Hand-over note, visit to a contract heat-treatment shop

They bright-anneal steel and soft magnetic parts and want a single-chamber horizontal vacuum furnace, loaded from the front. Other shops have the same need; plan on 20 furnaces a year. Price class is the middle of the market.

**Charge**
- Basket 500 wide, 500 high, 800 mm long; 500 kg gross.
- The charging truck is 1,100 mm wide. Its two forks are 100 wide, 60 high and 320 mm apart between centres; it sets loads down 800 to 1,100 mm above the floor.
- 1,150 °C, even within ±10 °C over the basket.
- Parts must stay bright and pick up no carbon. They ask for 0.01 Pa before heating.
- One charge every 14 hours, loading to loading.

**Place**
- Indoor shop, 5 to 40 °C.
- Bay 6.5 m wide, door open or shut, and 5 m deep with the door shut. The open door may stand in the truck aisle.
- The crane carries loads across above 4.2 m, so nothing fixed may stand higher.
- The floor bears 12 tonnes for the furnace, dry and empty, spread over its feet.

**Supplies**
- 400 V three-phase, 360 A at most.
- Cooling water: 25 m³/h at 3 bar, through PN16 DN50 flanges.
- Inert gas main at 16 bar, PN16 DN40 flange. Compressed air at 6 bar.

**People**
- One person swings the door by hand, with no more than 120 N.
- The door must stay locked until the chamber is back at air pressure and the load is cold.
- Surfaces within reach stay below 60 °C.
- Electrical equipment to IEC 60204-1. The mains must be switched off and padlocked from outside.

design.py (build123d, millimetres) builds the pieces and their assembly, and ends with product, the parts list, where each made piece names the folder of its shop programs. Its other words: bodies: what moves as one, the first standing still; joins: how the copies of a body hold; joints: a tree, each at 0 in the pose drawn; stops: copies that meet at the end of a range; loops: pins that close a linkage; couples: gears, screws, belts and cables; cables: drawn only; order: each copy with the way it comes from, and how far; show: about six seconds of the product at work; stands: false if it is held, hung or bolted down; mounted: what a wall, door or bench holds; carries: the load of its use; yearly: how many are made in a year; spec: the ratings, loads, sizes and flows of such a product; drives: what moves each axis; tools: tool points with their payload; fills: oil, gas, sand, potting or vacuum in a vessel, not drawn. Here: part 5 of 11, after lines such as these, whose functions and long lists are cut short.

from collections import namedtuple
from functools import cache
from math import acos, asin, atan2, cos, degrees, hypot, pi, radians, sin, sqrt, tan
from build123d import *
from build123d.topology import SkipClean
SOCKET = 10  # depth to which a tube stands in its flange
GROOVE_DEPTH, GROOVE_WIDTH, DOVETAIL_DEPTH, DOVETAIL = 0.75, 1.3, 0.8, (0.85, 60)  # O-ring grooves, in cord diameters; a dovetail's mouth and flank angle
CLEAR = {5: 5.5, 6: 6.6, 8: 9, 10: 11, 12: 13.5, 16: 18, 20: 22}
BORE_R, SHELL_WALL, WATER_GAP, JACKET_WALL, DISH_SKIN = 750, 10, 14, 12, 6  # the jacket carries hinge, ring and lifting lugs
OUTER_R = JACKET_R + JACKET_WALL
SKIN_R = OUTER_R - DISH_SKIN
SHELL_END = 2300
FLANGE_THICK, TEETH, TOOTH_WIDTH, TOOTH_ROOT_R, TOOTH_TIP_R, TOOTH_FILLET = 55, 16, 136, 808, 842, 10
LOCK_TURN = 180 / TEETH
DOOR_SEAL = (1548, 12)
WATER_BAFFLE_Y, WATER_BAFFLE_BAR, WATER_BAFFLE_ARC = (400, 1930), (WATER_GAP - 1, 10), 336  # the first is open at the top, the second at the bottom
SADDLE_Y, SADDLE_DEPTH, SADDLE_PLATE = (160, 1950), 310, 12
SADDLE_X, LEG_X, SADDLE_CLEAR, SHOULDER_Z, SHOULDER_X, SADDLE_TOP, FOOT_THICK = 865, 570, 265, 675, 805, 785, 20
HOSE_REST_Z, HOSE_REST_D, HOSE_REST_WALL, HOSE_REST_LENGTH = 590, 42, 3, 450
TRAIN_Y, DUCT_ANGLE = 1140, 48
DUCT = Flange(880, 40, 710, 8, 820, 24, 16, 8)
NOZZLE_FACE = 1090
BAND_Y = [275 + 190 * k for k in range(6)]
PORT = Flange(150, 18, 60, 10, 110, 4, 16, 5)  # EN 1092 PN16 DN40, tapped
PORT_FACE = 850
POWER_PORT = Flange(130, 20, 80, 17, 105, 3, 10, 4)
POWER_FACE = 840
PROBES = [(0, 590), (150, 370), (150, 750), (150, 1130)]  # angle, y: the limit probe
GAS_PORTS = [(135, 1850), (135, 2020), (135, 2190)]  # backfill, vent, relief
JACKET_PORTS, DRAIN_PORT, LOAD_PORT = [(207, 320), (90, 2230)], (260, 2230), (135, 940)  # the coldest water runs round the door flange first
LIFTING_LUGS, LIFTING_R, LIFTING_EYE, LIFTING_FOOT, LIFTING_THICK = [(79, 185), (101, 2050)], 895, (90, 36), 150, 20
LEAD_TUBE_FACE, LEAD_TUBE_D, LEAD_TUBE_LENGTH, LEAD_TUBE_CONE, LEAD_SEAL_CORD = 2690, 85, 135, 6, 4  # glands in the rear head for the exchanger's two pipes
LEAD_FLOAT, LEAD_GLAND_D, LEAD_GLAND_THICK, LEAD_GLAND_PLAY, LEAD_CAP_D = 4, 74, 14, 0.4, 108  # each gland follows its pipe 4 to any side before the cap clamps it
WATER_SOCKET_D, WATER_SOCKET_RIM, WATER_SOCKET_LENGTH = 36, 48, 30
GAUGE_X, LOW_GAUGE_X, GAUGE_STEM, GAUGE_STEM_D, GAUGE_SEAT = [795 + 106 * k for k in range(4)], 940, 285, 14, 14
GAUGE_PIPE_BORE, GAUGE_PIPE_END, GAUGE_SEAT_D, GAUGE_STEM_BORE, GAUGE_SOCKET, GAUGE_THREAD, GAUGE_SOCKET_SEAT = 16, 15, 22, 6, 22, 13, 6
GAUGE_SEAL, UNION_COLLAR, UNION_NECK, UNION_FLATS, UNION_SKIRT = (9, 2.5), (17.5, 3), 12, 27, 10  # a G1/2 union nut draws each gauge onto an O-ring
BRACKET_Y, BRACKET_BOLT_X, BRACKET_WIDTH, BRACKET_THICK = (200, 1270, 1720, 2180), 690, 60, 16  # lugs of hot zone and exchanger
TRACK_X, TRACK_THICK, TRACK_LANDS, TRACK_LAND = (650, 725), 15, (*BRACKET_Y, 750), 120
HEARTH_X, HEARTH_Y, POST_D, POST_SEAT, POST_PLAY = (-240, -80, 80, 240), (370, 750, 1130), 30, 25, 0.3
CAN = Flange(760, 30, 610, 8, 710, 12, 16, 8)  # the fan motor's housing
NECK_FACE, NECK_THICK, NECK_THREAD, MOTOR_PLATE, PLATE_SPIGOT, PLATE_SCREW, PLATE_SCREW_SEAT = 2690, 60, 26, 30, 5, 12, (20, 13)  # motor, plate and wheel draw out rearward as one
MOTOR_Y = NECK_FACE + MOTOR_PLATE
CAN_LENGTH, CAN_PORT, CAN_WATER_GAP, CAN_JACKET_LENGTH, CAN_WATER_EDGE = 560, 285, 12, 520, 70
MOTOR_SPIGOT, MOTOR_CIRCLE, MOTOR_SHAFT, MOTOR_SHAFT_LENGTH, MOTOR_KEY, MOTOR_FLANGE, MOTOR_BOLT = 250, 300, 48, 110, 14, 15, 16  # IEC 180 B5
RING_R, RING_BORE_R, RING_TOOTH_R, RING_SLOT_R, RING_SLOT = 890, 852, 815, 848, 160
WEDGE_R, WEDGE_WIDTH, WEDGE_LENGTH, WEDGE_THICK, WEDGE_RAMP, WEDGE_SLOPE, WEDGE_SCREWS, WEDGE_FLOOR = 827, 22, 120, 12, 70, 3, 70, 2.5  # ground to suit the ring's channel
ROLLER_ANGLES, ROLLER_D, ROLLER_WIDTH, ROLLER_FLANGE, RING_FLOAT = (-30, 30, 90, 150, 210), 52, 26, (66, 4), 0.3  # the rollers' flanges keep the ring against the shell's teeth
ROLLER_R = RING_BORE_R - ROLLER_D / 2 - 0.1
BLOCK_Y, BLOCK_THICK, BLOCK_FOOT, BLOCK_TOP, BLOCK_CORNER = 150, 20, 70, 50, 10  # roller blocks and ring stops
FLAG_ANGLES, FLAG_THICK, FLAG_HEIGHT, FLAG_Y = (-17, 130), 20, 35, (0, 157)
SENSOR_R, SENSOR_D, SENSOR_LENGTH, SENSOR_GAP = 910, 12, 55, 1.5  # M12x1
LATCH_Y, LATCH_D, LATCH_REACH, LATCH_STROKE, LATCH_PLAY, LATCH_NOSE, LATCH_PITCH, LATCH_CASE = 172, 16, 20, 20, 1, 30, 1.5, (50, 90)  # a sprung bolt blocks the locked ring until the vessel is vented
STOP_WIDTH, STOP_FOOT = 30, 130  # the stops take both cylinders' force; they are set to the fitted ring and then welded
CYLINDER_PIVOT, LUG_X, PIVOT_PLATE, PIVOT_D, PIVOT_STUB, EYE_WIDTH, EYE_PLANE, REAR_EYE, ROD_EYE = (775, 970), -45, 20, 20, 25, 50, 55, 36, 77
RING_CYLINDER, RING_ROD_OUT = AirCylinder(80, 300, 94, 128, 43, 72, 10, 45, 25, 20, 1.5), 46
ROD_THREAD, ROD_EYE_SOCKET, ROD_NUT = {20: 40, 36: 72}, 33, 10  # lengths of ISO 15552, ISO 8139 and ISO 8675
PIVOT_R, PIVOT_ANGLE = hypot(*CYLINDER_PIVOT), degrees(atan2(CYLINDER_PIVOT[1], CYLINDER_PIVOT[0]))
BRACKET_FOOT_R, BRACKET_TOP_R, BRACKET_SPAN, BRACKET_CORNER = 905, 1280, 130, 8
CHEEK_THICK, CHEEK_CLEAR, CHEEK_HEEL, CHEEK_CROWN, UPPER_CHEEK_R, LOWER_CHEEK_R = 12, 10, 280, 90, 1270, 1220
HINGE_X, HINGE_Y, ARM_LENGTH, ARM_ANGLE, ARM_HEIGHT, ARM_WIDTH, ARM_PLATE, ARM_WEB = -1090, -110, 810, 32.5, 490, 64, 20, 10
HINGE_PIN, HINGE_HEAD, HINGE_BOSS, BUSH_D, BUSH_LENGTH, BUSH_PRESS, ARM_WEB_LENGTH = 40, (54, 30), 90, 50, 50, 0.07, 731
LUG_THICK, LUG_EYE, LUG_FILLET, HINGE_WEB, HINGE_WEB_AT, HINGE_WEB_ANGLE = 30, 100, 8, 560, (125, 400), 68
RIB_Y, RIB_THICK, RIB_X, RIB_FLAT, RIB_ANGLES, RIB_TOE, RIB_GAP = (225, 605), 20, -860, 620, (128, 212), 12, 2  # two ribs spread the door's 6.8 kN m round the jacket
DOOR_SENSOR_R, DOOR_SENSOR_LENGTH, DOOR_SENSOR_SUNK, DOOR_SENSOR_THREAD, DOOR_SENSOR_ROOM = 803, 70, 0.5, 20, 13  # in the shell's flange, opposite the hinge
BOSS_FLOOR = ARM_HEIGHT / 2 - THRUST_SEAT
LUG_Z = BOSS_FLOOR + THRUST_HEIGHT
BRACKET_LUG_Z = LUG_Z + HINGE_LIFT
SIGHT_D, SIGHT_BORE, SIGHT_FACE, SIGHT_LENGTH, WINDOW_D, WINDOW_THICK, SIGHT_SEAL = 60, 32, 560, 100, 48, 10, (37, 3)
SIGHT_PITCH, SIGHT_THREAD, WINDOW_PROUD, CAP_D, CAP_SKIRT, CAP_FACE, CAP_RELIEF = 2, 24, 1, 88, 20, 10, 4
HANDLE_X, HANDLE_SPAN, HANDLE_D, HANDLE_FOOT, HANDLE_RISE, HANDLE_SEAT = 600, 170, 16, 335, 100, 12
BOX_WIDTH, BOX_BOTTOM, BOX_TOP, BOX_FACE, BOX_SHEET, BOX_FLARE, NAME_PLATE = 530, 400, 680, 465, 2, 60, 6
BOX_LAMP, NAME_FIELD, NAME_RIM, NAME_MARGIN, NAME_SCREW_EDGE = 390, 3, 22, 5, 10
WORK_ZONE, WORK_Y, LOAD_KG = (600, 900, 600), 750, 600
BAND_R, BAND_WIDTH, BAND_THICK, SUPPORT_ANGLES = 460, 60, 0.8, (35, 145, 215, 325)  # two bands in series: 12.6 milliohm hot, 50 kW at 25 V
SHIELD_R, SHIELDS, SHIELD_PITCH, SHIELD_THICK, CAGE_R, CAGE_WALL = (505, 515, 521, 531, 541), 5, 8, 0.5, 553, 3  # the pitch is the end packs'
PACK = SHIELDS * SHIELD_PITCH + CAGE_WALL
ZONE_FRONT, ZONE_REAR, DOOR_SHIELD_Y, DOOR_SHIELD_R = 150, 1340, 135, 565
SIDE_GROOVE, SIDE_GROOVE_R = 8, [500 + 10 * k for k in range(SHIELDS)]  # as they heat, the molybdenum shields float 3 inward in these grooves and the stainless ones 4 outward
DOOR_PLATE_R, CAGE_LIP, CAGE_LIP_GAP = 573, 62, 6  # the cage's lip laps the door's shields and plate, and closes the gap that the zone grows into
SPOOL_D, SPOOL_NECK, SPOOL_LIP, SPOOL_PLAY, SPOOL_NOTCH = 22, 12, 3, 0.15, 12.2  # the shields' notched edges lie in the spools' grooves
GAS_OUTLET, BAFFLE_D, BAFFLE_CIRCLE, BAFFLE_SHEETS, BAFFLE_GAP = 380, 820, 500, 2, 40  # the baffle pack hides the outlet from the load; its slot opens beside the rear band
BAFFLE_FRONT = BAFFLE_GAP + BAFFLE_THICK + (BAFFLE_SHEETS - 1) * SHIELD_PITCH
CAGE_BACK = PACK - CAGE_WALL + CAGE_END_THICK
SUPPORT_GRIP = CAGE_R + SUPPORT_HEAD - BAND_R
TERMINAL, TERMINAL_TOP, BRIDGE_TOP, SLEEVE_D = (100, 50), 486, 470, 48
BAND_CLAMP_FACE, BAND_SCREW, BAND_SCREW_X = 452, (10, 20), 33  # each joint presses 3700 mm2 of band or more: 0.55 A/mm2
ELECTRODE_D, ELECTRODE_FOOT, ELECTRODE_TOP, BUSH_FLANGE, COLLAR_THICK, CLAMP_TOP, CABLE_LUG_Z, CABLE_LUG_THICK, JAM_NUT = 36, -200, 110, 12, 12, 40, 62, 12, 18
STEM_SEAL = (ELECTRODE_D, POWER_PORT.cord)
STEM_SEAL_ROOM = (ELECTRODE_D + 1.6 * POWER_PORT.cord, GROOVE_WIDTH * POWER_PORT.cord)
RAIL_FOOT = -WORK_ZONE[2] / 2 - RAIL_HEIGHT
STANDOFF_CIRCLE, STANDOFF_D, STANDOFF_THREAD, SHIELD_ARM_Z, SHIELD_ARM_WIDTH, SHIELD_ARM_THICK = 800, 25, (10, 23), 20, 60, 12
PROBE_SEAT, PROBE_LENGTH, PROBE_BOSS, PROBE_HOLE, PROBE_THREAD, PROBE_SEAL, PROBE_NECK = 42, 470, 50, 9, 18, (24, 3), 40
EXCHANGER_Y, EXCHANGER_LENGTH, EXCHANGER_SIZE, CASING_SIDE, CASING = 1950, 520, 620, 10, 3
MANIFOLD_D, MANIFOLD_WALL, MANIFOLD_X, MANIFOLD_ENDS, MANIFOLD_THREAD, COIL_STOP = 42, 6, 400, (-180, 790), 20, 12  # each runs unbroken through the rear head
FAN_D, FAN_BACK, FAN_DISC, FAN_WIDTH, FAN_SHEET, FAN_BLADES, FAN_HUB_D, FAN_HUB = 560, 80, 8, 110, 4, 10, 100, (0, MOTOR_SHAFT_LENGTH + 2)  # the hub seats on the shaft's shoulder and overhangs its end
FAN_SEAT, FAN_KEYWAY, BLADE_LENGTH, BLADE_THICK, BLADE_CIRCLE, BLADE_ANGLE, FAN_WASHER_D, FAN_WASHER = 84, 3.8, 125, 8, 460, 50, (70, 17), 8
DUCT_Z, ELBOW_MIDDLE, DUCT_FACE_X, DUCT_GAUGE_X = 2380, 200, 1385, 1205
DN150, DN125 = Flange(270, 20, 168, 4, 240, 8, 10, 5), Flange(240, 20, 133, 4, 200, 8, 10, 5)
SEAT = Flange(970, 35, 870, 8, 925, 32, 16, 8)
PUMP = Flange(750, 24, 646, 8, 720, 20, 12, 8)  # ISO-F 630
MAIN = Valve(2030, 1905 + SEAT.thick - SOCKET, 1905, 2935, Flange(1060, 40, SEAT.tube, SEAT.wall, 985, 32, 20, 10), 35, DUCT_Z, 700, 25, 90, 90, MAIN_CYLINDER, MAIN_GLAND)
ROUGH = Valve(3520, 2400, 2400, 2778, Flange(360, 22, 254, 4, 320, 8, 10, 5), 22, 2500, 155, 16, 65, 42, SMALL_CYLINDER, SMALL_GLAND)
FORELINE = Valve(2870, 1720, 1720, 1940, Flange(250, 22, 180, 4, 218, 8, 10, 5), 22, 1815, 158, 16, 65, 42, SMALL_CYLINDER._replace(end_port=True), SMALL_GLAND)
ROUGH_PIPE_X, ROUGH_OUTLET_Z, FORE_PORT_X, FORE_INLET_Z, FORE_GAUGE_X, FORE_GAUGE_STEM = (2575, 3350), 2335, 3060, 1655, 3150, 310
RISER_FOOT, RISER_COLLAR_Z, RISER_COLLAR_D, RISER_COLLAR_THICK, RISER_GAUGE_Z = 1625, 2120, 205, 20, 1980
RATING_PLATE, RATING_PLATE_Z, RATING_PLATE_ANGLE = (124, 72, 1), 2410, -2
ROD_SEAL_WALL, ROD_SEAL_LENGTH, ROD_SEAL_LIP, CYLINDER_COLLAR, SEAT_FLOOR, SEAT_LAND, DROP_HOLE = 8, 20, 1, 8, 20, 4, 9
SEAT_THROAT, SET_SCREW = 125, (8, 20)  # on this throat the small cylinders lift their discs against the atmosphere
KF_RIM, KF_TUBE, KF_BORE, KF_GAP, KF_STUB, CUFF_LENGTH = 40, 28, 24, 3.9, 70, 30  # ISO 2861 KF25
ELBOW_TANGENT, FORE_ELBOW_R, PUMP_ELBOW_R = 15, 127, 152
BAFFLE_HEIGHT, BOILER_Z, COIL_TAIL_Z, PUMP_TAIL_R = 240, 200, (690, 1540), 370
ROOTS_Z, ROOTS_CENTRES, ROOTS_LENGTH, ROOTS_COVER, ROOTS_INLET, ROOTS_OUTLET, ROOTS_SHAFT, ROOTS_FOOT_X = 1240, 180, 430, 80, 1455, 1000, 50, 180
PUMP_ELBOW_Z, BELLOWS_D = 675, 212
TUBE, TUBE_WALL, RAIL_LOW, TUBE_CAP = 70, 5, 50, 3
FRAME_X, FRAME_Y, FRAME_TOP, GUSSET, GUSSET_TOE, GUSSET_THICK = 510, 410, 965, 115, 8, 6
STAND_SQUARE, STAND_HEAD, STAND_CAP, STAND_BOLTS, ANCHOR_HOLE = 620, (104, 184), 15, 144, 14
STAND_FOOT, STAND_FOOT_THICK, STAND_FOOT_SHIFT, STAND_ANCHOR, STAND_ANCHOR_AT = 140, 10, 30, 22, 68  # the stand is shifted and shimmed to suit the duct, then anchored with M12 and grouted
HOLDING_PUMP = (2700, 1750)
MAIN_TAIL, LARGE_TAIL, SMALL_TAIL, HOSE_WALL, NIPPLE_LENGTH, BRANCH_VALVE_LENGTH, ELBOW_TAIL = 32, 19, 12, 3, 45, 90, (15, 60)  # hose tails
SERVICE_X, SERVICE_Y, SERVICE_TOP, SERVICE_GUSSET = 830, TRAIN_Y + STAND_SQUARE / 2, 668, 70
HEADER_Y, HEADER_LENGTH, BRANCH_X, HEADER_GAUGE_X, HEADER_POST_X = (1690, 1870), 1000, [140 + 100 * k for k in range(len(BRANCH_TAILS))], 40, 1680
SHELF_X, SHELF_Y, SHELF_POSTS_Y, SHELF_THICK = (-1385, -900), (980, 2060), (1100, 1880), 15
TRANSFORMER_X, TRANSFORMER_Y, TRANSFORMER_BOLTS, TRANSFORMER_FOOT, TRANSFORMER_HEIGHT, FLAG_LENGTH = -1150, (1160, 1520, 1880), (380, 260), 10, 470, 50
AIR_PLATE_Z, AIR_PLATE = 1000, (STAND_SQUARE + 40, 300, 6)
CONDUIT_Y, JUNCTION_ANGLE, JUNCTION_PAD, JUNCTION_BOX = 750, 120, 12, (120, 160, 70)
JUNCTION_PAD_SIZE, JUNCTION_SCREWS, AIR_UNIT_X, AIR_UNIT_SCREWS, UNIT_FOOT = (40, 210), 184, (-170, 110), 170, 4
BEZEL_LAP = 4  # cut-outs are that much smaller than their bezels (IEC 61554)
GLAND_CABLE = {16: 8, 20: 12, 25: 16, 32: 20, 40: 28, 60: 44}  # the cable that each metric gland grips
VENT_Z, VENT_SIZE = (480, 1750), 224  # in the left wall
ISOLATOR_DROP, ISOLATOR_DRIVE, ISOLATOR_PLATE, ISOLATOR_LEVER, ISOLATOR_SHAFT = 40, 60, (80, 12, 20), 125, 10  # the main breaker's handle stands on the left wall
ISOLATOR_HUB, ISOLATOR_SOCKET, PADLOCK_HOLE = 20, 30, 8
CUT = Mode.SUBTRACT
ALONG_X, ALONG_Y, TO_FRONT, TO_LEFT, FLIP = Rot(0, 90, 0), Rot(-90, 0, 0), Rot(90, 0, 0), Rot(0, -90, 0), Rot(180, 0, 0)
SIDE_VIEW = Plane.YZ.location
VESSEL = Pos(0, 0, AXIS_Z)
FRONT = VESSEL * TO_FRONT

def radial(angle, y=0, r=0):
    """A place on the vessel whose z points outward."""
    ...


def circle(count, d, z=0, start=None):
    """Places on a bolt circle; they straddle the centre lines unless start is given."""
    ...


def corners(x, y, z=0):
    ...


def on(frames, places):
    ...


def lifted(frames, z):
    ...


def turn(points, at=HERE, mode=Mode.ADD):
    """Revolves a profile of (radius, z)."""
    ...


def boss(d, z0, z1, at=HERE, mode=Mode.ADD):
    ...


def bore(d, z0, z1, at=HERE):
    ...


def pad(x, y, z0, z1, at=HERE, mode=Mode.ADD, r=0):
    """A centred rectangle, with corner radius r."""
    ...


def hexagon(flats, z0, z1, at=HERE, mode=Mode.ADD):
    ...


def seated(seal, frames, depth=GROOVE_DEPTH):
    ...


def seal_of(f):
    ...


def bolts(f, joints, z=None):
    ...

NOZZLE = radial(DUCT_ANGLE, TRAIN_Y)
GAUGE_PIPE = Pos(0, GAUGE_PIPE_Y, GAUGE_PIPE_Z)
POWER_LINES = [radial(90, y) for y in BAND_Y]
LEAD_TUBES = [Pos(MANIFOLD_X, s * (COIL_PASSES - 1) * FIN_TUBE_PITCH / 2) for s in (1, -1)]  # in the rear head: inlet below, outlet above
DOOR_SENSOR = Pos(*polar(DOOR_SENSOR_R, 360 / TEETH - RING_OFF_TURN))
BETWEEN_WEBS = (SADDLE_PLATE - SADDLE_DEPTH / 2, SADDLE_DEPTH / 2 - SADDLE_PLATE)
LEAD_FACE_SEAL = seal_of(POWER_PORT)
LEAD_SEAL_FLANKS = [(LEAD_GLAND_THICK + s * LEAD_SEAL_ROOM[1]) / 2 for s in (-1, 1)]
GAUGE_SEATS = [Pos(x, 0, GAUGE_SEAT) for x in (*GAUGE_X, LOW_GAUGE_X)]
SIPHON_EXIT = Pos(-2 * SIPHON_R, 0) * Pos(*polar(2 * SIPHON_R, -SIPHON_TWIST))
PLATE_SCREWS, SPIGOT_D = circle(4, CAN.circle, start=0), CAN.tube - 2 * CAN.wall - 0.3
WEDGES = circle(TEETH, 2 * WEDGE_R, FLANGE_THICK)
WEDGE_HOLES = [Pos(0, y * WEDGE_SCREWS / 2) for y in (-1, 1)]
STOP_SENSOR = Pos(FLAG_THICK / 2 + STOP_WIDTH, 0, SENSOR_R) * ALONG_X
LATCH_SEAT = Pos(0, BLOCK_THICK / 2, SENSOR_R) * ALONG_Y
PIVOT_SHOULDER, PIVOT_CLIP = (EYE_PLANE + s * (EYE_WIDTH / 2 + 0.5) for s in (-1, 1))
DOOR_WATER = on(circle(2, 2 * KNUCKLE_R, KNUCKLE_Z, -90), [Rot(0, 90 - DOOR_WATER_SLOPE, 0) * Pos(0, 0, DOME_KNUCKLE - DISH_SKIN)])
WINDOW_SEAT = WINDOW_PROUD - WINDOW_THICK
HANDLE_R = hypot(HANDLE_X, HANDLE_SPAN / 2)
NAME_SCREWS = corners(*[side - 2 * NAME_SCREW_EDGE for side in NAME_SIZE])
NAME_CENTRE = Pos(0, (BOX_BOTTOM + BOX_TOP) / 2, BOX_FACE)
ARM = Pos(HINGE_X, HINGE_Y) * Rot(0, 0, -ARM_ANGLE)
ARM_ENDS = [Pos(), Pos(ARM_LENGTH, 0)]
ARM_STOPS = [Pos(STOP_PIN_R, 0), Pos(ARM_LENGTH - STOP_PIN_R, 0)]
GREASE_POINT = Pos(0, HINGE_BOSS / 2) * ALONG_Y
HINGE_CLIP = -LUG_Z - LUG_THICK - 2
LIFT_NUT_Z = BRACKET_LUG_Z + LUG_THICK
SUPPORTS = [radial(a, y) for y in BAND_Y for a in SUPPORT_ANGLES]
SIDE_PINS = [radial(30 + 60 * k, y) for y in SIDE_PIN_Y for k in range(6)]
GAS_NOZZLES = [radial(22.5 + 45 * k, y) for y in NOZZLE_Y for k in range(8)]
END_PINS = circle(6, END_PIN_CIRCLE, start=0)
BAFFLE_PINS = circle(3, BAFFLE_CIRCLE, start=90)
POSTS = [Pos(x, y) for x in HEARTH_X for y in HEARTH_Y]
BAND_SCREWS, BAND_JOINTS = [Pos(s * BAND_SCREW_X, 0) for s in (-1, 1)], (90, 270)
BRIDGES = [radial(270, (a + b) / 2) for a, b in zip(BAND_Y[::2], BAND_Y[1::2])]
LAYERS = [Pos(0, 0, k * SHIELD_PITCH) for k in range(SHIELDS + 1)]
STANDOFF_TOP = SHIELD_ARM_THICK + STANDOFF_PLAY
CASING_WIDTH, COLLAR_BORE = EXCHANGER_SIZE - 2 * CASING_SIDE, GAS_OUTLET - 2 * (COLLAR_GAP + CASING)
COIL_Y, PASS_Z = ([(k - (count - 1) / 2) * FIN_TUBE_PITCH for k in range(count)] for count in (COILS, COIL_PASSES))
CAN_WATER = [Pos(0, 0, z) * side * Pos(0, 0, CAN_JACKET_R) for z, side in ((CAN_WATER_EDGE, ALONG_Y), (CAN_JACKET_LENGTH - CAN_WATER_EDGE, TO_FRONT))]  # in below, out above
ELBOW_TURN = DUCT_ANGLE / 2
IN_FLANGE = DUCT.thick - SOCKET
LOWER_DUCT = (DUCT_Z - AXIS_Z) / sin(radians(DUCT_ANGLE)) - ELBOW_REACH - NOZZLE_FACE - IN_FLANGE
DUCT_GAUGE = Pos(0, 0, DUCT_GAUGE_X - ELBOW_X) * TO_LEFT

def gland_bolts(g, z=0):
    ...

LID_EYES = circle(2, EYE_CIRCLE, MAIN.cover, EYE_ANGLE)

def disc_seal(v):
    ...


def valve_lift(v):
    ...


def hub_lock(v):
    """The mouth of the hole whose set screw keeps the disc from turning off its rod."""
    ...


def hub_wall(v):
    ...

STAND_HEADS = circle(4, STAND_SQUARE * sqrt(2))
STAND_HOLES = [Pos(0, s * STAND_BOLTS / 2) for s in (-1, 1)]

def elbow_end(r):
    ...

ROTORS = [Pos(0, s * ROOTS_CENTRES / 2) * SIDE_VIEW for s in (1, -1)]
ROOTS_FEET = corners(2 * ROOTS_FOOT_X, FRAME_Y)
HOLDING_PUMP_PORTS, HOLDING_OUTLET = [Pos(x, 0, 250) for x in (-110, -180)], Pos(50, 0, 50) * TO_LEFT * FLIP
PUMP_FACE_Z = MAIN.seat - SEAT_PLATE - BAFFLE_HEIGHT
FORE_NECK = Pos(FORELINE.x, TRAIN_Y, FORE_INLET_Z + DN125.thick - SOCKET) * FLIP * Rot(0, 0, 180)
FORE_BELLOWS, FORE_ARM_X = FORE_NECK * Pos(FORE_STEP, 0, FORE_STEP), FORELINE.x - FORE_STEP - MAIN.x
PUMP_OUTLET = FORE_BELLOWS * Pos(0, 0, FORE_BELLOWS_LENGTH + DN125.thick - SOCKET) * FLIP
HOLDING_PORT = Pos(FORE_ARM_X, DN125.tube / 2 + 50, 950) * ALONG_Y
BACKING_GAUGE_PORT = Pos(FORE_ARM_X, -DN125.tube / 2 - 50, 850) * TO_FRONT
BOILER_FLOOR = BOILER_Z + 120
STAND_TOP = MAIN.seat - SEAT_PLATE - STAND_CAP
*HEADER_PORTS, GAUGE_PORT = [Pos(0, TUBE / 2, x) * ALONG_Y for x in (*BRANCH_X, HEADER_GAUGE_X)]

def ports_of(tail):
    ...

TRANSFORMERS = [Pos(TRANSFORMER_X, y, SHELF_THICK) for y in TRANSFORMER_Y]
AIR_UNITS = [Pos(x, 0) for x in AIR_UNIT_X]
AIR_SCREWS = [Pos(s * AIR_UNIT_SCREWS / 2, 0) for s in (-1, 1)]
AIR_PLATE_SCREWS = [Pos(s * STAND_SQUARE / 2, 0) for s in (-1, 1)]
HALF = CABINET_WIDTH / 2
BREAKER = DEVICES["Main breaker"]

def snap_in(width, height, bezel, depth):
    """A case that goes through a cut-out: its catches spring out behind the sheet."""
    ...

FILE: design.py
@cache
def make_isolator_handle():
    """At off it takes three padlocks."""
    size, bezel, depth = ISOLATOR_PLATE
    reach = HALF + BREAKER.places[0][0] - BREAKER.width / 2
    with BuildPart() as part:
        boss(size - 16, bezel + 0.05, bezel + 14)
        pad(ISOLATOR_LEVER, 22, bezel + 14, bezel + 40, [Pos(ISOLATOR_LEVER / 2 - 25, 0)], r=8)
        bore(PADLOCK_HOLE, -11, 11, [Pos(20 + 15 * k, 0, bezel + 32) * ALONG_Y for k in range(3)])
        boss(ISOLATOR_HUB, -depth - 5, bezel + 1)
        boss(ISOLATOR_HUB + 8, -depth - 5, -depth - 0.05)
        pad(ISOLATOR_SHAFT, ISOLATOR_SHAFT, -reach, 0)
        boss(ISOLATOR_HUB, -reach - ISOLATOR_SOCKET, 15 - reach)
    return part.part


@cache
def make_filter_fan():
    with BuildPart() as part:
        snap_in(VENT_SIZE + BEZEL_LAP, VENT_SIZE + BEZEL_LAP, 8, 60)
        pad(10, VENT_SIZE - 30, 3, 8, [Pos(20 * k, 0) for k in range(-4, 5)], CUT)
    return part.part


@cache
def make_cable_gland(d):
    flats, top = d + 5, 20 + d // 2
    with BuildPart() as part:
        turn([(0, -12), (d / 2, -12), (d / 2, top, 3), (0, top)])
        hexagon(flats, 0, 5)
        hexagon(flats, 9, top - 6)
        bore(GLAND_CABLE[d], -12, top)
    return part.part


BOX_SCREWS = [Pos(0, s * JUNCTION_SCREWS / 2) for s in (-1, 1)]

@cache
def make_junction_pad():
    with BuildPart() as part:
        pad(*JUNCTION_PAD_SIZE, -JUNCTION_PAD, 0)
        bore(6, -JUNCTION_PAD, 0, BOX_SCREWS)
    return part.part


@cache
def make_junction_box():
    with BuildPart() as part:
        pad(40, 204, 0, UNIT_FOOT)
        pad(*JUNCTION_BOX[:2], 0, JUNCTION_BOX[2], r=8)
        bore(CLEAR[6], 0, UNIT_FOOT, BOX_SCREWS)
    return part.part


AT = {}  # the place of every copy, by piece

# Vessel
BOTH_SIDES = [Pos(), Rot(0, 0, 180)]
SADDLES = [Pos(0, y + SADDLE_DEPTH / 2, 0) for y in SADDLE_Y]
MOTOR = VESSEL * Pos(0, MOTOR_Y, 0) * TO_FRONT
NECK_JOINT, CAN_JOINT = (VESSEL * Pos(0, y, 0) * ALONG_Y for y in (NECK_FACE, MOTOR_Y))
NOZZLE_JOINT = VESSEL * NOZZLE * Pos(0, 0, NOZZLE_FACE)
PORT_JOINTS = [VESSEL * radial(*p, PORT_FACE) for p in PROBES + GAS_PORTS]
POWER_JOINTS = lifted(on([VESSEL], POWER_LINES), POWER_FACE)
AT["Shell flange"] = lifted([FRONT], -FLANGE_THICK)
AT["Inner shell"] = AT["Jacket"] = AT["Jacket strip"] = [VESSEL]
AT["Water baffle"] = [VESSEL * Pos(0, y, 0) * ALONG_Y * Rot(0, 0, 180 * k) for k, y in enumerate(WATER_BAFFLE_Y, 1)]
AT["Rear inner dish"] = AT["Rear outer dish"] = [VESSEL * Pos(0, SHELL_END, 0) * ALONG_Y]
WEBS = [Pos(0, y, 0) * TO_FRONT for y in (BETWEEN_WEBS[0], SADDLE_DEPTH / 2)]
AT["Saddle web"], AT["Saddle soffit"] = on(SADDLES[:1], WEBS), SADDLES[:1]
AT["Rear leg plate"] = on(SADDLES[1:], BOTH_SIDES)
AT["Rear leg web"] = on(AT["Rear leg plate"], WEBS)
AT["Hose rest"] = [SADDLES[0] * Pos(-SADDLE_X, 0, HOSE_REST_Z) * TO_LEFT]
AT["Saddle side"] = on(SADDLES, BOTH_SIDES)
AT["Saddle foot"] = on(AT["Saddle side"], [Pos((SADDLE_X + LEG_X) / 2, 0)])
AT["Nozzle neck"] = AT["Nozzle shield"] = [VESSEL * NOZZLE]
AT["Flanged port"], AT["Backfill port"], AT["Probe neck"] = PORT_JOINTS[:1] + PORT_JOINTS[5:], PORT_JOINTS[4:5], lifted(PORT_JOINTS[1:4], PROBE_SEAT)
AT["Power port"] = on(POWER_JOINTS, [Rot(0, 0, 180)])  # no bolt lies under a cable's lug
AT["Water socket"] = [VESSEL * radial(*p, SKIN_R + WATER_SOCKET_LENGTH) for p in JACKET_PORTS]
AT["Water lead tube"] = on([VESSEL * Pos(0, LEAD_TUBE_FACE, 0) * ALONG_Y], LEAD_TUBES)
AT["Gauge pipe"] = [VESSEL * GAUGE_PIPE]
AT["Gauge stem"] = on(AT["Gauge pipe"], GAUGE_SEATS[:-1])
GAUGES = lifted(on(AT["Gauge stem"], [SIPHON_EXIT]), GAUGE_STEM) + lifted(on(AT["Gauge pipe"], GAUGE_SEATS[-1:]), GAUGE_SOCKET)
AT["Zone track"] = [VESSEL * Pos(0, 0, -(BRACKET_THICK + TRACK_THICK) / 2) * Rot(0, a, 0) for a in (0, 180)]
BRACKETS = on([VESSEL * Pos(0, y, -BRACKET_THICK / 2) for y in BRACKET_Y], BOTH_SIDES)
AT["Lifting lug"] = [VESSEL * radial(*p) * TO_FRONT for p in LIFTING_LUGS]
AT["Hearth bearer"] = [VESSEL * Pos(0, y, 0) for y in HEARTH_Y]
AT["Motor plate"] = [MOTOR]
AT["Neck flange"] = [NECK_JOINT]

# Lock ring
OPPOSED = on([FRONT], BOTH_SIDES)
CYLINDER_BRACKETS = [VESSEL * radial(PIVOT_ANGLE + a) for a in (0, 180)]
CHEEKS = [Pos(s * (BRACKET_SPAN - CHEEK_THICK) / 2, 0) for s in (-1, 1)]
AT["Lock ring"] = [FRONT]
AT["Ring lug"] = OPPOSED
AT["Ring flag"] = [VESSEL * radial(a, 0, RING_R) for a in FLAG_ANGLES]
AT["Ring stop"] = [VESSEL * radial(FLAG_ANGLES[1], BLOCK_Y) * Rot(0, 0, 180), VESSEL * radial(FLAG_ANGLES[1] - LOCK_TURN, BLOCK_Y)]
AT["Ring sensor"] = on(AT["Ring stop"], lifted([STOP_SENSOR], SENSOR_GAP - STOP_WIDTH))
AT["Latch bracket"] = [VESSEL * radial(FLAG_ANGLES[1] - degrees(asin((FLAG_THICK / 2 + LATCH_D / 2 + LATCH_PLAY) / SENSOR_R)), LATCH_Y)]
AT["Latch solenoid"] = AT["Latch bolt"] = on(AT["Latch bracket"], [LATCH_SEAT])
ROLLER_SEATS = [(VESSEL * radial(a, BLOCK_Y), Rot(0, 0, 180 if a <= 90 else 0)) for a in ROLLER_ANGLES]  # no slot opens downward
AT["Roller block"] = [place * turned for place, turned in ROLLER_SEATS]
AT["Ring roller"] = [place * Pos(0, -BLOCK_THICK / 2, ROLLER_R) * TO_FRONT * turned for place, turned in ROLLER_SEATS]
AT["Roller nut"] = on(lifted(AT["Ring roller"], -BLOCK_THICK), [FLIP])
AT["Cylinder bracket"] = on(CYLINDER_BRACKETS, [TO_FRONT])
AT["Upper cheek"] = on(CYLINDER_BRACKETS[:1], CHEEKS)
AT["Lower cheek"] = on(CYLINDER_BRACKETS[1:], CHEEKS)
AT["Pivot pin"] = on(OPPOSED, [Pos(*CYLINDER_PIVOT)]) + on(OPPOSED, [Pos(LUG_X, CYLINDER_PIVOT[1])])
AT["Pivot circlip"] = lifted(AT["Pivot pin"], PIVOT_CLIP)
CYLINDER_LINE = Pos(0, 0, EYE_PLANE) * TO_LEFT * Rot(0, 0, 180)
AT["Ring cylinder"] = lifted(on(AT["Pivot pin"][:2], [CYLINDER_LINE]), REAR_EYE + RING_CYLINDER.closed + RING_CYLINDER.stroke)
AT["Rod eye"] = lifted(on(AT["Pivot pin"][2:], [CYLINDER_LINE]), -ROD_EYE)
AT["Rod nut"] = lifted(AT["Rod eye"], -ROD_NUT)
AT["Ring cylinder rod"] = lifted(AT["Rod nut"], -RING_ROD_OUT)

# Door and hinge
HINGE = VESSEL * ARM
SIGHT = FRONT * Pos(0, 0, SIGHT_FACE)
AT["Door seal"] = seated(DOOR_SEAL, [FRONT], DOVETAIL_DEPTH)
AT["Door flange"] = AT["Name box"] = [FRONT]
AT["Door inner dish"] = AT["Door outer dish"] = lifted([FRONT], FLANGE_THICK)
AT["Wedge"] = on([FRONT], WEDGES)
AT["Socket screw"] = lifted(on(AT["Wedge"], WEDGE_HOLES), WEDGE_FLOOR)
AT["Sight port"] = AT["Sight cap"] = [SIGHT]
AT["Sight window"] = lifted([SIGHT], WINDOW_SEAT)
AT["Sight seal"] = seated(SIGHT_SEAL, AT["Sight window"])
AT["Handle boss"] = [FRONT * Rot(0, 0, s * degrees(atan2(HANDLE_SPAN / 2, HANDLE_X))) * Pos(HANDLE_R, 0, HANDLE_FOOT) for s in (-1, 1)]
AT["Door handle"] = [FRONT * Pos(HANDLE_X, 0, HANDLE_FOOT)]
AT["Name box roof"] = [FRONT * Pos(0, BOX_TOP - BOX_SHEET) * TO_FRONT]
AT["Name box floor"] = [FRONT * Pos(0, BOX_BOTTOM) * TO_FRONT]
AT["Name plate"] = [FRONT * NAME_CENTRE]
AT["Tapping screw"] = lifted(on(AT["Name plate"], NAME_SCREWS), NAME_PLATE)
AT["Door lamp"] = [FRONT * Pos(0, BOX_TOP, BOX_LAMP) * ALONG_Y]
AT["Panel nut"] = on(AT["Door lamp"], [Pos(0, 0, -BOX_SHEET) * FLIP])
AT["Water socket"] += lifted(on([FRONT], DOOR_WATER), WATER_SOCKET_LENGTH)
AT["Drain plug"] = [VESSEL * radial(*DRAIN_PORT, SKIN_R + WATER_SOCKET_LENGTH)]
AT["Water socket"] += AT["Drain plug"]
AT["Hose elbow"] = [AT["Water socket"][2] * Rot(0, 0, -90), AT["Water socket"][3] * Rot(0, 0, 90)]
AT["Jacket elbow"], AT["Hose nipple"] = [AT["Water socket"][0] * Rot(0, 0, 90)], AT["Water socket"][1:2]
AT["Hinge lug"] = [VESSEL * Pos(HINGE_X, HINGE_Y, BRACKET_LUG_Z)]
AT["Lower hinge lug"] = [VESSEL * Pos(HINGE_X, HINGE_Y, -BRACKET_LUG_Z)]
AT["Hinge web"] = [VESSEL * Pos(HINGE_X, HINGE_Y) * Pos(*HINGE_WEB_AT) * Rot(0, 0, HINGE_WEB_ANGLE) * TO_FRONT]
AT["Hinge rib"] = [VESSEL * Pos(0, y, 0) * TO_FRONT for y in RIB_Y]
AT["Door lug"] = [VESSEL * Pos(0, 0, s * (LUG_Z + LUG_THICK / 2)) for s in (1, -1)]
AT["Arm boss"] = on([HINGE], ARM_ENDS)
AT["Main hinge pin"], AT["Hinge pin"] = AT["Arm boss"][:1], AT["Arm boss"][1:]
AT["Lift nut"], AT["Lift lock nut"] = lifted([HINGE], LIFT_NUT_Z), lifted([HINGE * FLIP], LIFT_NUT_Z)
AT["Arm plate"] = [HINGE * Pos(0, 0, z) for z in (ARM_HEIGHT / 2 - ARM_PLATE, -ARM_HEIGHT / 2)]
AT["Arm web"] = [HINGE * Pos(ARM_LENGTH / 2, s * (ARM_WIDTH - ARM_WEB) / 2) * TO_FRONT for s in (-1, 1)]
AT["Hinge bush"] = lifted(on(AT["Arm boss"], [Pos(), FLIP]), BOSS_FLOOR - BUSH_LENGTH)
AT["Stop pin"] = on(on(lifted([HINGE], -ARM_HEIGHT / 2), ARM_STOPS), [FLIP])
AT["Door buffer"] = AT["Stop pin"][:1]
AT["Thrust bearing seat"] = AT["Thrust bearing race"] = lifted([AT["Arm boss"][0] * FLIP, AT["Arm boss"][1]], BOSS_FLOOR)
AT["Hinge spacer"] = lifted(AT["Hinge pin"], -LUG_Z)
AT["Grease nipple"] = on(AT["Arm boss"], [GREASE_POINT])
AT["Door sensor"] = lifted([FRONT * DOOR_SENSOR * FLIP], DOOR_SENSOR_SUNK)
AT["Hinge circlip"] = lifted(AT["Hinge pin"], HINGE_CLIP)

# Hot zone
REAR_PACK = VESSEL * Pos(0, ZONE_REAR, 0) * ALONG_Y
DOOR_PACK = FRONT * Pos(0, 0, -DOOR_SHIELD_Y)
BAFFLE = REAR_PACK * Pos(0, 0, -BAFFLE_FRONT)
SIDE_SHIELDS = ["First shield", "Second shield", "Third shield", "Fourth shield", "Fifth shield"]
for name in (*SIDE_SHIELDS, "Cage"):
    AT[name] = [VESSEL]
AT["Cage rim"] = [VESSEL * Pos(0, ZONE_FRONT, 0) * ALONG_Y]
AT["Cage lip"] = lifted(AT["Cage rim"], -CAGE_LIP)
AT["Cage hoop"] = [VESSEL * Pos(0, y, 0) * ALONG_Y for y in BRACKET_Y[:2]]
AT["Cage lug"] = [BRACKETS[0] * Pos(0, 0, BRACKET_THICK) * FLIP, BRACKETS[1]]
AT["Cage fork"] = [VESSEL * Pos(0, BRACKET_Y[1], 0) * Rot(0, a, 0) for a in (0, 180)]
AT["Guide screw"] = on(BRACKETS[2:4], [Pos(BRACKET_BOLT_X, 0)])
AT["Rear hot shield"], AT["Rear cool shield"], AT["Cage end"] = on([REAR_PACK], LAYERS[:2]), on([REAR_PACK], LAYERS[2:5]), on([REAR_PACK], LAYERS[5:])
AT["Door hot shield"], AT["Door cool shield"], AT["Door shield plate"] = on([DOOR_PACK], LAYERS[:2]), on([DOOR_PACK], LAYERS[2:5]), on([DOOR_PACK], LAYERS[5:])
AT["Shield arm"] = on([FRONT], circle(4, 0, SHIELD_ARM_Z))
AT["Shield standoff"] = on([FRONT], circle(4, STANDOFF_CIRCLE, SHIELD_ARM_Z))
AT["Standoff bolt"] = lifted(AT["Shield standoff"], STANDOFF_TOP)
AT["Side spool"], AT["Shield spool"] = on([VESSEL], SIDE_PINS), on([REAR_PACK, DOOR_PACK], END_PINS)
AT["Shield pin"] = lifted(AT["Shield spool"], -SPOOL_LIP) + lifted(AT["Side spool"], SIDE_GROOVE_R[0] - SPOOL_LIP)
AT["Outlet baffle"] = on([BAFFLE], LAYERS[:BAFFLE_SHEETS])
AT["Baffle spacer"] = on([BAFFLE], BAFFLE_PINS)
AT["Gas nozzle"] = on([VESSEL], GAS_NOZZLES)
AT["Nozzle clip"] = lifted(AT["Gas nozzle"], CAGE_R)
AT["Heater band"] = AT["Heater terminal"] = [VESSEL * Pos(0, y, 0) for y in BAND_Y]
AT["Heater insulator"] = lifted(on([VESSEL], SUPPORTS), BAND_R)
AT["Heater bolt"] = lifted(AT["Heater insulator"], -0.04) + lifted(AT["Baffle spacer"], -SPOOL_LIP)
AT["Hot nut"] = [*lifted(AT["Side spool"], CAGE_R), *lifted(on([REAR_PACK], END_PINS), CAGE_BACK), *lifted(on([DOOR_PACK], END_PINS), PACK),
                 *lifted(AT["Heater insulator"], SUPPORT_GRIP), *lifted(AT["Baffle spacer"], BAFFLE_FRONT + CAGE_BACK)]
AT["Heater bridge"] = AT["Bridge post"] = on([VESSEL], BRIDGES)
AT["Band clamp"] = on(AT["Heater band"], [radial(a) for a in BAND_JOINTS])
AT["Band screw"] = on(lifted(on(AT["Band clamp"], BAND_SCREWS), BAND_CLAMP_FACE), [FLIP])
AT["Lead nut"] = on(lifted(AT["Heater band"], BAND_CLAMP_FACE), [FLIP])
AT["Lead rod"] = AT["Lead sleeve"] = lifted(AT["Heater band"], TERMINAL_TOP)
AT["Electrode"] = AT["Electrode bush"] = POWER_JOINTS
AT["Feedthrough seal"], AT["Electrode stem seal"] = seated(seal_of(POWER_PORT), POWER_JOINTS), lifted(POWER_JOINTS, BUSH_FLANGE - STEM_SEAL_ROOM[1] + STEM_SEAL[1] / 2)
AT["Electrode clamp"], AT["Electrode bolt"] = AT["Power port"], bolts(POWER_PORT, AT["Power port"], CLAMP_TOP)
AT["Electrode nut"] = lifted(POWER_JOINTS, CABLE_LUG_Z - JAM_NUT) + lifted(POWER_JOINTS, CABLE_LUG_Z + CABLE_LUG_THICK)
AT["Cable lug"] = lifted(POWER_JOINTS, CABLE_LUG_Z)
AT["Water head"] = lifted(POWER_JOINTS, ELECTRODE_TOP)
AT["Hearth post"] = lifted(on([VESSEL], POSTS), RAIL_FOOT)
AT["Hearth rail"] = [VESSEL * Pos(x, WORK_Y, RAIL_FOOT) for x in HEARTH_X]
AT["Bracket bolt"] = on(BRACKETS[:2] + BRACKETS[4:], [Pos(BRACKET_BOLT_X, 0, BRACKET_THICK)])
AT["Probe flange"] = PORT_JOINTS[:1]
AT["Thermocouple"] = lifted(PORT_JOINTS[:4], PROBE_SEAT)
AT["Probe seal"] = seated(PROBE_SEAL, AT["Thermocouple"])
AT["Gas valve"], AT["Relief valve"] = PORT_JOINTS[4:6], PORT_JOINTS[6:]

# Gas cooling
EXCHANGER = VESSEL * Pos(0, EXCHANGER_Y, 0)
AT["Casing side"] = [EXCHANGER * SIDE_VIEW * Pos(0, 0, x) for x in (-EXCHANGER_SIZE / 2, CASING_WIDTH / 2)]
AT["Cooling coil"] = [EXCHANGER * Pos(0, y, 0) for y in COIL_Y]
AT["Coil manifold"] = on([EXCHANGER * ALONG_Y], LEAD_TUBES)
AT["Manifold cap"], AT["Exchanger nipple"] = (lifted(AT["Coil manifold"], z) for z in MANIFOLD_ENDS)
AT["Casing plate"] = lifted([EXCHANGER, EXCHANGER * FLIP], EXCHANGER_SIZE / 2)
AT["Casing end"] = AT["Gas collar"] = lifted([EXCHANGER * TO_FRONT, EXCHANGER * ALONG_Y], EXCHANGER_LENGTH / 2)
AT["Exchanger lug"] = BRACKETS[4:]
AT["Lead tube gland"] = AT["Water lead tube"]
AT["Feedthrough seal"] += seated(LEAD_FACE_SEAL, AT["Water lead tube"])
AT["Lead tube seal"], AT["Lead tube cap"] = lifted(AT["Water lead tube"], LEAD_SEAL_FLANKS[0] + LEAD_SEAL_CORD / 2), lifted(AT["Water lead tube"], LEAD_GLAND_THICK - WINDOW_PROUD)
AT["Motor plate screw"] = lifted(on([CAN_JOINT], PLATE_SCREWS), -PLATE_SCREW_SEAT[1])
AT["Fan motor"] = AT["Fan motor shaft"] = AT["Fan hub"] = [MOTOR]
AT["Motor bolt"] = on([MOTOR * FLIP], circle(4, MOTOR_CIRCLE, MOTOR_FLANGE))
AT["Fan disc"] = lifted([MOTOR], FAN_BACK)
AT["Fan blade"] = on(on([MOTOR], circle(FAN_BLADES, BLADE_CIRCLE, FAN_BACK + FAN_DISC + FAN_WIDTH / 2)), [Rot(0, 0, BLADE_ANGLE) * TO_FRONT])
AT["Fan shroud"] = lifted([MOTOR], FAN_BACK + FAN_DISC + FAN_WIDTH)
AT["Fan washer"] = lifted([MOTOR], FAN_HUB[1])
AT["Fan bolt"] = lifted([MOTOR], FAN_HUB[1] + FAN_WASHER)
AT["Can flange"] = [CAN_JOINT]
AT["Can shell"] = lifted([CAN_JOINT], CAN.thick - SOCKET)
AT["Can dish"] = lifted(AT["Can shell"], CAN_LENGTH)
AT["Can jacket"] = lifted(AT["Can shell"], (CAN_LENGTH + SOCKET - CAN_JACKET_LENGTH) / 2)
AT["Can jacket ring"] = on(AT["Can jacket"], [Pos(0, 0, -DISH_SKIN), Pos(0, 0, CAN_JACKET_LENGTH)])
AT["Small hose nipple"] = lifted(on(AT["Can jacket"], CAN_WATER), WATER_SOCKET_LENGTH)
AT["Water socket"] += AT["Small hose nipple"]
AT["Can seal"] = seated(seal_of(CAN), [NECK_JOINT, CAN_JOINT])
AT["Can bolt"] = bolts(CAN, [CAN_JOINT])
AT["Motor feedthrough"] = lifted(AT["Can dish"], CAN_PORT)
AT["Flanged port"] += AT["Motor feedthrough"]
AT["Port seal"] = seated(seal_of(PORT), AT["Flanged port"] + AT["Backfill port"])
AT["Port bolt"] = bolts(PORT, AT["Flanged port"] + AT["Backfill port"])

# Vacuum train
def upright(v, z):
    return Pos(v.x, TRAIN_Y, z)


def lying(x, y, z, along):
    """The place of a square tube that starts there and runs along x or y."""
    return Pos(x, y, z) * Rot(0, 0, 90 if along == "x" else 180) * TO_FRONT


VALVES = {"Main": MAIN, "Roughing": ROUGH, "Foreline": FORELINE}
for name, v in VALVES.items():
    AT[f"{name} body"], AT[f"{name} lid"], AT[f"{name} top flange"] = [upright(v, v.foot)], [upright(v, v.top)], [upright(v, v.top) * FLIP]
    AT[f"{name} seat"] = AT[f"{name} disc"] = [upright(v, v.seat)]
    AT[f"{name} lid seal"] = seated(seal_of(v.lid), AT[f"{name} lid"])
    AT[f"{name} disc seal"] = seated(disc_seal(v), [upright(v, v.seat) * FLIP], DOVETAIL_DEPTH)
    AT[f"{name} cylinder"] = [upright(v, v.top + v.cover + v.gland.thick) * Rot(0, 180, 0)]
    AT[f"{name} rod"] = lifted(AT[f"{name} cylinder"], valve_lift(v))
for name, valves in (("Main", [MAIN]), ("Small", [ROUGH, FORELINE])):
    g, c = valves[0].gland, valves[0].cylinder
    AT[f"{name} gland"] = glands = [upright(v, v.top + v.cover) for v in valves]
    AT[f"{name} gland seal"] = seated(g.seal, on(glands, [FLIP]))
    AT[f"{name} rod seal"], AT[f"{name} rod bush"] = lifted(glands, g.thick - CYLINDER_COLLAR), lifted(glands, -g.pilot)
    AT[f"{name} gland bolt"] = on(glands, gland_bolts(g, g.thick))
    AT[f"{name} cylinder screw"] = on(on(glands, corners(c.screws, c.screws, g.thick - 2 * c.screw)), [FLIP])
    AT[f"{name} lid bolt"] = [place for v in valves for place in bolts(v.lid, [upright(v, v.top)], v.cover)]
DUCT_JOINTS = [NOZZLE_JOINT, Pos(DUCT_FACE_X, TRAIN_Y, DUCT_Z) * TO_LEFT]
AT["Lower duct"] = lifted([NOZZLE_JOINT], IN_FLANGE)
AT["Middle duct"] = on(AT["Lower duct"], [Pos(0, 0, LOWER_DUCT) * Rot(0, ELBOW_TURN, 0)])
AT["Upper duct"] = on(AT["Middle duct"], [Pos(0, 0, ELBOW_MIDDLE) * Rot(0, ELBOW_TURN, 0)])
AT["Duct flange"], AT["Nozzle flange"], AT["Duct seal flange"] = DUCT_JOINTS, [DUCT_JOINTS[0] * FLIP], [DUCT_JOINTS[1] * FLIP]
AT["Duct seal"], AT["Duct bolt"], AT["Duct nut"] = seated(seal_of(DUCT), DUCT_JOINTS), bolts(DUCT, DUCT_JOINTS), bolts(DUCT, AT["Duct seal flange"])
AT["Disc set screw"] = [upright(v, v.seat) * hub_lock(v) * Pos(0, 0, SET_SCREW[1] - hub_wall(v)) for v in VALVES.values()]
AT["Main disc hub"] = AT["Main foot flange"] = AT["Main seat"]
AT["Main seat seal"], AT["Main seat bolt"] = seated(seal_of(SEAT), AT["Main seat"]), bolts(SEAT, AT["Main seat"])
AT["Eye bolt"] = on(AT["Main lid"], LID_EYES)
AT["Rating plate"] = [upright(MAIN, RATING_PLATE_Z) * Rot(0, 0, RATING_PLATE_ANGLE)]
AT["Main inlet"], AT["Main branch"] = [upright(MAIN, DUCT_Z) * Rot(0, 0, 180)], [upright(MAIN, ROUGH.port)]
AT["Roughing branch"], AT["Foreline branch"] = [upright(ROUGH, ROUGH.port) * Rot(0, 0, 180)], [upright(FORELINE, FORELINE.port)]
AT["Riser"], AT["Riser collar"], AT["Riser branch"] = [upright(ROUGH, RISER_FOOT)], [upright(ROUGH, RISER_COLLAR_Z)], [upright(ROUGH, FORELINE.port) * Rot(0, 0, 180)]
AT["Foreline gauge stem"] = [Pos(FORE_GAUGE_X, TRAIN_Y, FORELINE.port + DN125.tube / 2)]
GAUGES += lifted(AT["Foreline gauge stem"], FORE_GAUGE_STEM)
AT["Gauge socket"] = AT["Gauge case"] = AT["Gauge nut"] = GAUGES
AT["Gauge seal"] = seated(GAUGE_SEAL, GAUGES)
LINE_JOINTS = [Pos(ROUGH_PIPE_X[0], TRAIN_Y, ROUGH.port) * ALONG_X, Pos(ROUGH_PIPE_X[1], TRAIN_Y, ROUGH.port) * TO_LEFT,
               Pos(FORE_PORT_X, TRAIN_Y, FORELINE.port) * ALONG_X, PUMP_OUTLET]
AT["Roughing pipe"], AT["Foreline bellows"], AT["Foreline elbow"] = LINE_JOINTS[:1], [FORE_BELLOWS], lifted([FORE_NECK, FORE_BELLOWS * Rot(0, 180, 0)], -SOCKET)
AT["Line flange"], AT["Line seal flange"], AT["Line seal"] = LINE_JOINTS, on(LINE_JOINTS[:3], [FLIP]), seated(seal_of(DN125), LINE_JOINTS)
AT["Line bolt"] = bolts(DN125, LINE_JOINTS[:3])
PUMP_ELBOW = upright(ROUGH, PUMP_ELBOW_Z) * FLIP * Rot(0, 0, -90)
RISER_JOINTS = [upright(ROUGH, ROUGH_OUTLET_Z) * FLIP, upright(ROUGH, RISER_FOOT), PUMP_ELBOW, PUMP_ELBOW * elbow_end(PUMP_ELBOW_R),
                upright(ROUGH, ROOTS_INLET), upright(ROUGH, ROOTS_OUTLET) * FLIP]
AT["Riser flange"], AT["Pump elbow"], AT["Inlet bellows"], AT["Outlet bellows"] = RISER_JOINTS[:4], [PUMP_ELBOW], RISER_JOINTS[4:5], RISER_JOINTS[5:]
AT["Riser seal flange"], AT["Riser seal"] = on(RISER_JOINTS[:1], [FLIP]), seated(seal_of(DN150), RISER_JOINTS)
AT["Flange bolt"] = bolts(DN150, RISER_JOINTS) + bolts(DN125, LINE_JOINTS[3:])
AT["Diffusion pump"] = AT["Pump boiler"] = [upright(MAIN, 0)]
AT["Jet stack"], AT["Cooled baffle"] = [upright(MAIN, BOILER_FLOOR)], [upright(MAIN, PUMP_FACE_Z)]
PUMP_JOINTS = [upright(MAIN, PUMP_FACE_Z + BAFFLE_HEIGHT) * FLIP, upright(MAIN, PUMP_FACE_Z)]
AT["Pump seal"] = seated(seal_of(PUMP), [upright(MAIN, PUMP_FACE_Z + BAFFLE_HEIGHT), PUMP_JOINTS[1]])
AT["Pump bolt"] = bolts(PUMP, PUMP_JOINTS)
KF_FACES = [AT["Upper duct"][0] * DUCT_GAUGE * Pos(0, 0, DUCT.tube / 2 - DUCT.wall - 1 + KF_STUB),
            upright(ROUGH, RISER_GAUGE_Z) * ALONG_Y * Pos(0, 0, DN150.tube / 2 - DN150.wall - 2 + KF_STUB),
            upright(MAIN, MAIN.port) * ALONG_Y * Pos(0, 0, SEAT.tube / 2 - SEAT.wall - 1 + KF_STUB), upright(MAIN, 0) * HOLDING_PORT]
KF_FACES.append(VESSEL * radial(*LOAD_PORT, BORE_R - 2 + KF_STUB))
AT["KF stub"] = on(KF_FACES[:3] + KF_FACES[4:], [FLIP])

AT["Pirani head"], AT["Ion head"], AT["Holding valve"] = lifted(KF_FACES[:2], KF_GAP), lifted(KF_FACES[2:3], KF_GAP), lifted(KF_FACES[3:4], KF_GAP)
AT["Load feedthrough"] = lifted(KF_FACES[4:5], KF_GAP)
AT["Holding pump"] = [Pos(*HOLDING_PUMP)]
KF_FACES += [AT["Holding valve"][0] * HOLDING_OUTLET, AT["Holding pump"][0] * HOLDING_PUMP_PORTS[0], upright(MAIN, 0) * BACKING_GAUGE_PORT]
AT["Pirani head"] += lifted(KF_FACES[7:], KF_GAP)
AT["Hose cuff"], AT["KF ring"] = lifted(KF_FACES[5:7], KF_GAP), lifted(KF_FACES, KF_GAP / 2)
AT["KF clamp half"] = on(AT["KF ring"], [Pos(), FLIP])
ROOTS = upright(ROUGH, ROOTS_Z)
AT["Roots housing"] = AT["Roots cover"] = AT["Roots gear case"] = AT["Roots motor"] = [ROOTS]
AT["Roots drive rotor"], AT["Roots driven rotor"] = [ROOTS * ROTORS[0]], [ROOTS * ROTORS[1] * Rot(0, 0, 90)]
AT["Roots bolt"] = on([upright(ROUGH, FRAME_TOP + 20)], ROOTS_FEET)
AT["Backing pump"] = [Pos(ROUGH.x, RISER_JOINTS[3].position.Y)]
FRAME = upright(ROUGH, 0)
AT["Frame post"], AT["Tube cap"] = on([FRAME], corners(FRAME_X, FRAME_Y)), on([FRAME], corners(FRAME_X, FRAME_Y, FRAME_TOP))
AT["Frame bearer"], AT["Frame sill"] = ([FRAME * lying((TUBE - FRAME_X) / 2, s * FRAME_Y / 2, z, "x") for s in (-1, 1)] for z in (FRAME_TOP - TUBE / 2, RAIL_LOW / 2))
AT["Frame tie"] = [FRAME * lying(s * FRAME_X / 2, (TUBE - FRAME_Y) / 2, z, "y") for s in (-1, 1) for z in (RAIL_LOW / 2, FRAME_TOP - TUBE / 2)]
AT["Frame gusset"] = [FRAME * Pos(i * (FRAME_X - TUBE) / 2, s * (FRAME_Y / 2 + 22), z) * TO_FRONT * Rot(0, 0, a) for s in (-1, 1)
                      for i, z, a in ((-1, RAIL_LOW, 0), (1, RAIL_LOW, 90), (-1, FRAME_TOP - TUBE, 270), (1, FRAME_TOP - TUBE, 180))]
AT["Valve post foot"] = on([upright(MAIN, 0)], [Rot(0, 0, 90 * k) * Pos(STAND_SQUARE / 2, STAND_SQUARE / 2) for k in range(4)])
STAND_POSTS = lifted(AT["Valve post foot"], STAND_FOOT_THICK)
AT["Rear valve post"], AT["Valve post"] = [Pos(place.position) for place in STAND_POSTS[:2]], STAND_POSTS[2:]
AT["Valve stand tie"] = on(STAND_POSTS[1:3], [lying(TUBE / 2 - STAND_SQUARE, 0, RAIL_LOW / 2, "x")])
AT["Valve post head"] = on([upright(MAIN, STAND_TOP)], STAND_HEADS)
AT["Bracket bolt"] += on(on(AT["Valve post head"], STAND_HOLES), [FLIP])

# Services
SERVICE_RAIL_Z = SERVICE_TOP - TUBE / 2
HEADERS = [lying(SERVICE_X - TUBE / 2, y, SERVICE_TOP + TUBE / 2, "x") for y in HEADER_Y]
AT["Service post"] = [Pos(SERVICE_X, SERVICE_Y), *[Pos(HEADER_POST_X, y) for y in HEADER_Y], Pos(SERVICE_X, HEADER_Y[1]),
                      *[Pos(x, y) for y in SHELF_POSTS_Y for x in (SHELF_X[0] + TUBE / 2, SHELF_X[1] - TUBE / 2)]]
AT["Tube cap"] += lifted(AT["Service post"][:1], SERVICE_TOP + TUBE_CAP) + HEADERS
AT["Service rail"] = [lying(SERVICE_X, SERVICE_Y + TUBE / 2, SERVICE_RAIL_Z, "y")]
AT["Floor rail"] = [lying(SERVICE_X + TUBE / 2, SERVICE_Y, RAIL_LOW / 2, "x")]
AT["Service arm"] = [Pos(SERVICE_X - TUBE / 2, SERVICE_Y, SERVICE_RAIL_Z) * Rot(0, 0, -90) * TO_FRONT]
AT["Shelf tie"] = [lying(SHELF_X[0] + TUBE, y, RAIL_LOW / 2, "x") for y in SHELF_POSTS_Y]
AT["Service gusset"] = [AT["Service post"][0] * Rot(0, 0, side) * Pos(TUBE / 2, 0, z) * Rot(tilt, 0, 0)
                        for side, z, tilt in ((0, RAIL_LOW, 90), (90, SERVICE_TOP - TUBE, -90), (180, SERVICE_TOP - TUBE, -90))]
AT["Supply header"], AT["Return header"], AT["Water flange"] = HEADERS[:1], HEADERS[1:], lifted(HEADERS, HEADER_LENGTH)
WATER_FITTINGS = {MAIN_TAIL: ("Exchanger valve", "Exchanger flow switch", "Exchanger nipple"), LARGE_TAIL: ("Branch valve", "Flow switch", "Hose nipple"),
                  SMALL_TAIL: ("Small branch valve", "Small flow switch", "Small hose nipple")}
for tail, (valve, switch, _) in WATER_FITTINGS.items():
    AT[valve], AT[switch] = (on([header], ports_of(tail)) for header in HEADERS)
AT["Water gauge"] = [Pos((HEADERS[0] * GAUGE_PORT).position)]
AT["Transformer shelf"] = [Pos(0, 0, SERVICE_TOP)]
AT["Transformer"] = on(AT["Transformer shelf"], TRANSFORMERS)
AT["Transformer bolt"] = on(AT["Transformer"], corners(*TRANSFORMER_BOLTS, TRANSFORMER_FOOT))
AT["Air plate"] = [upright(MAIN, AIR_PLATE_Z) * Pos(0, (STAND_SQUARE + TUBE) / 2 + AIR_PLATE[2]) * Rot(0, 0, 180) * TO_FRONT]
AT["Air service unit"], AT["Valve island"] = on(AT["Air plate"], AIR_UNITS[:1]), on(AT["Air plate"], AIR_UNITS[1:])
AT["Junction pad"] = AT["Junction box"] = [VESSEL * radial(JUNCTION_ANGLE, CONDUIT_Y, OUTER_R + JUNCTION_PAD)]
AT["Socket screw"] += lifted(on(on(AT["Air plate"], AIR_UNITS), AIR_SCREWS) + on(AT["Junction box"], BOX_SCREWS), UNIT_FOOT) + on(AT["Air plate"], AIR_PLATE_SCREWS)
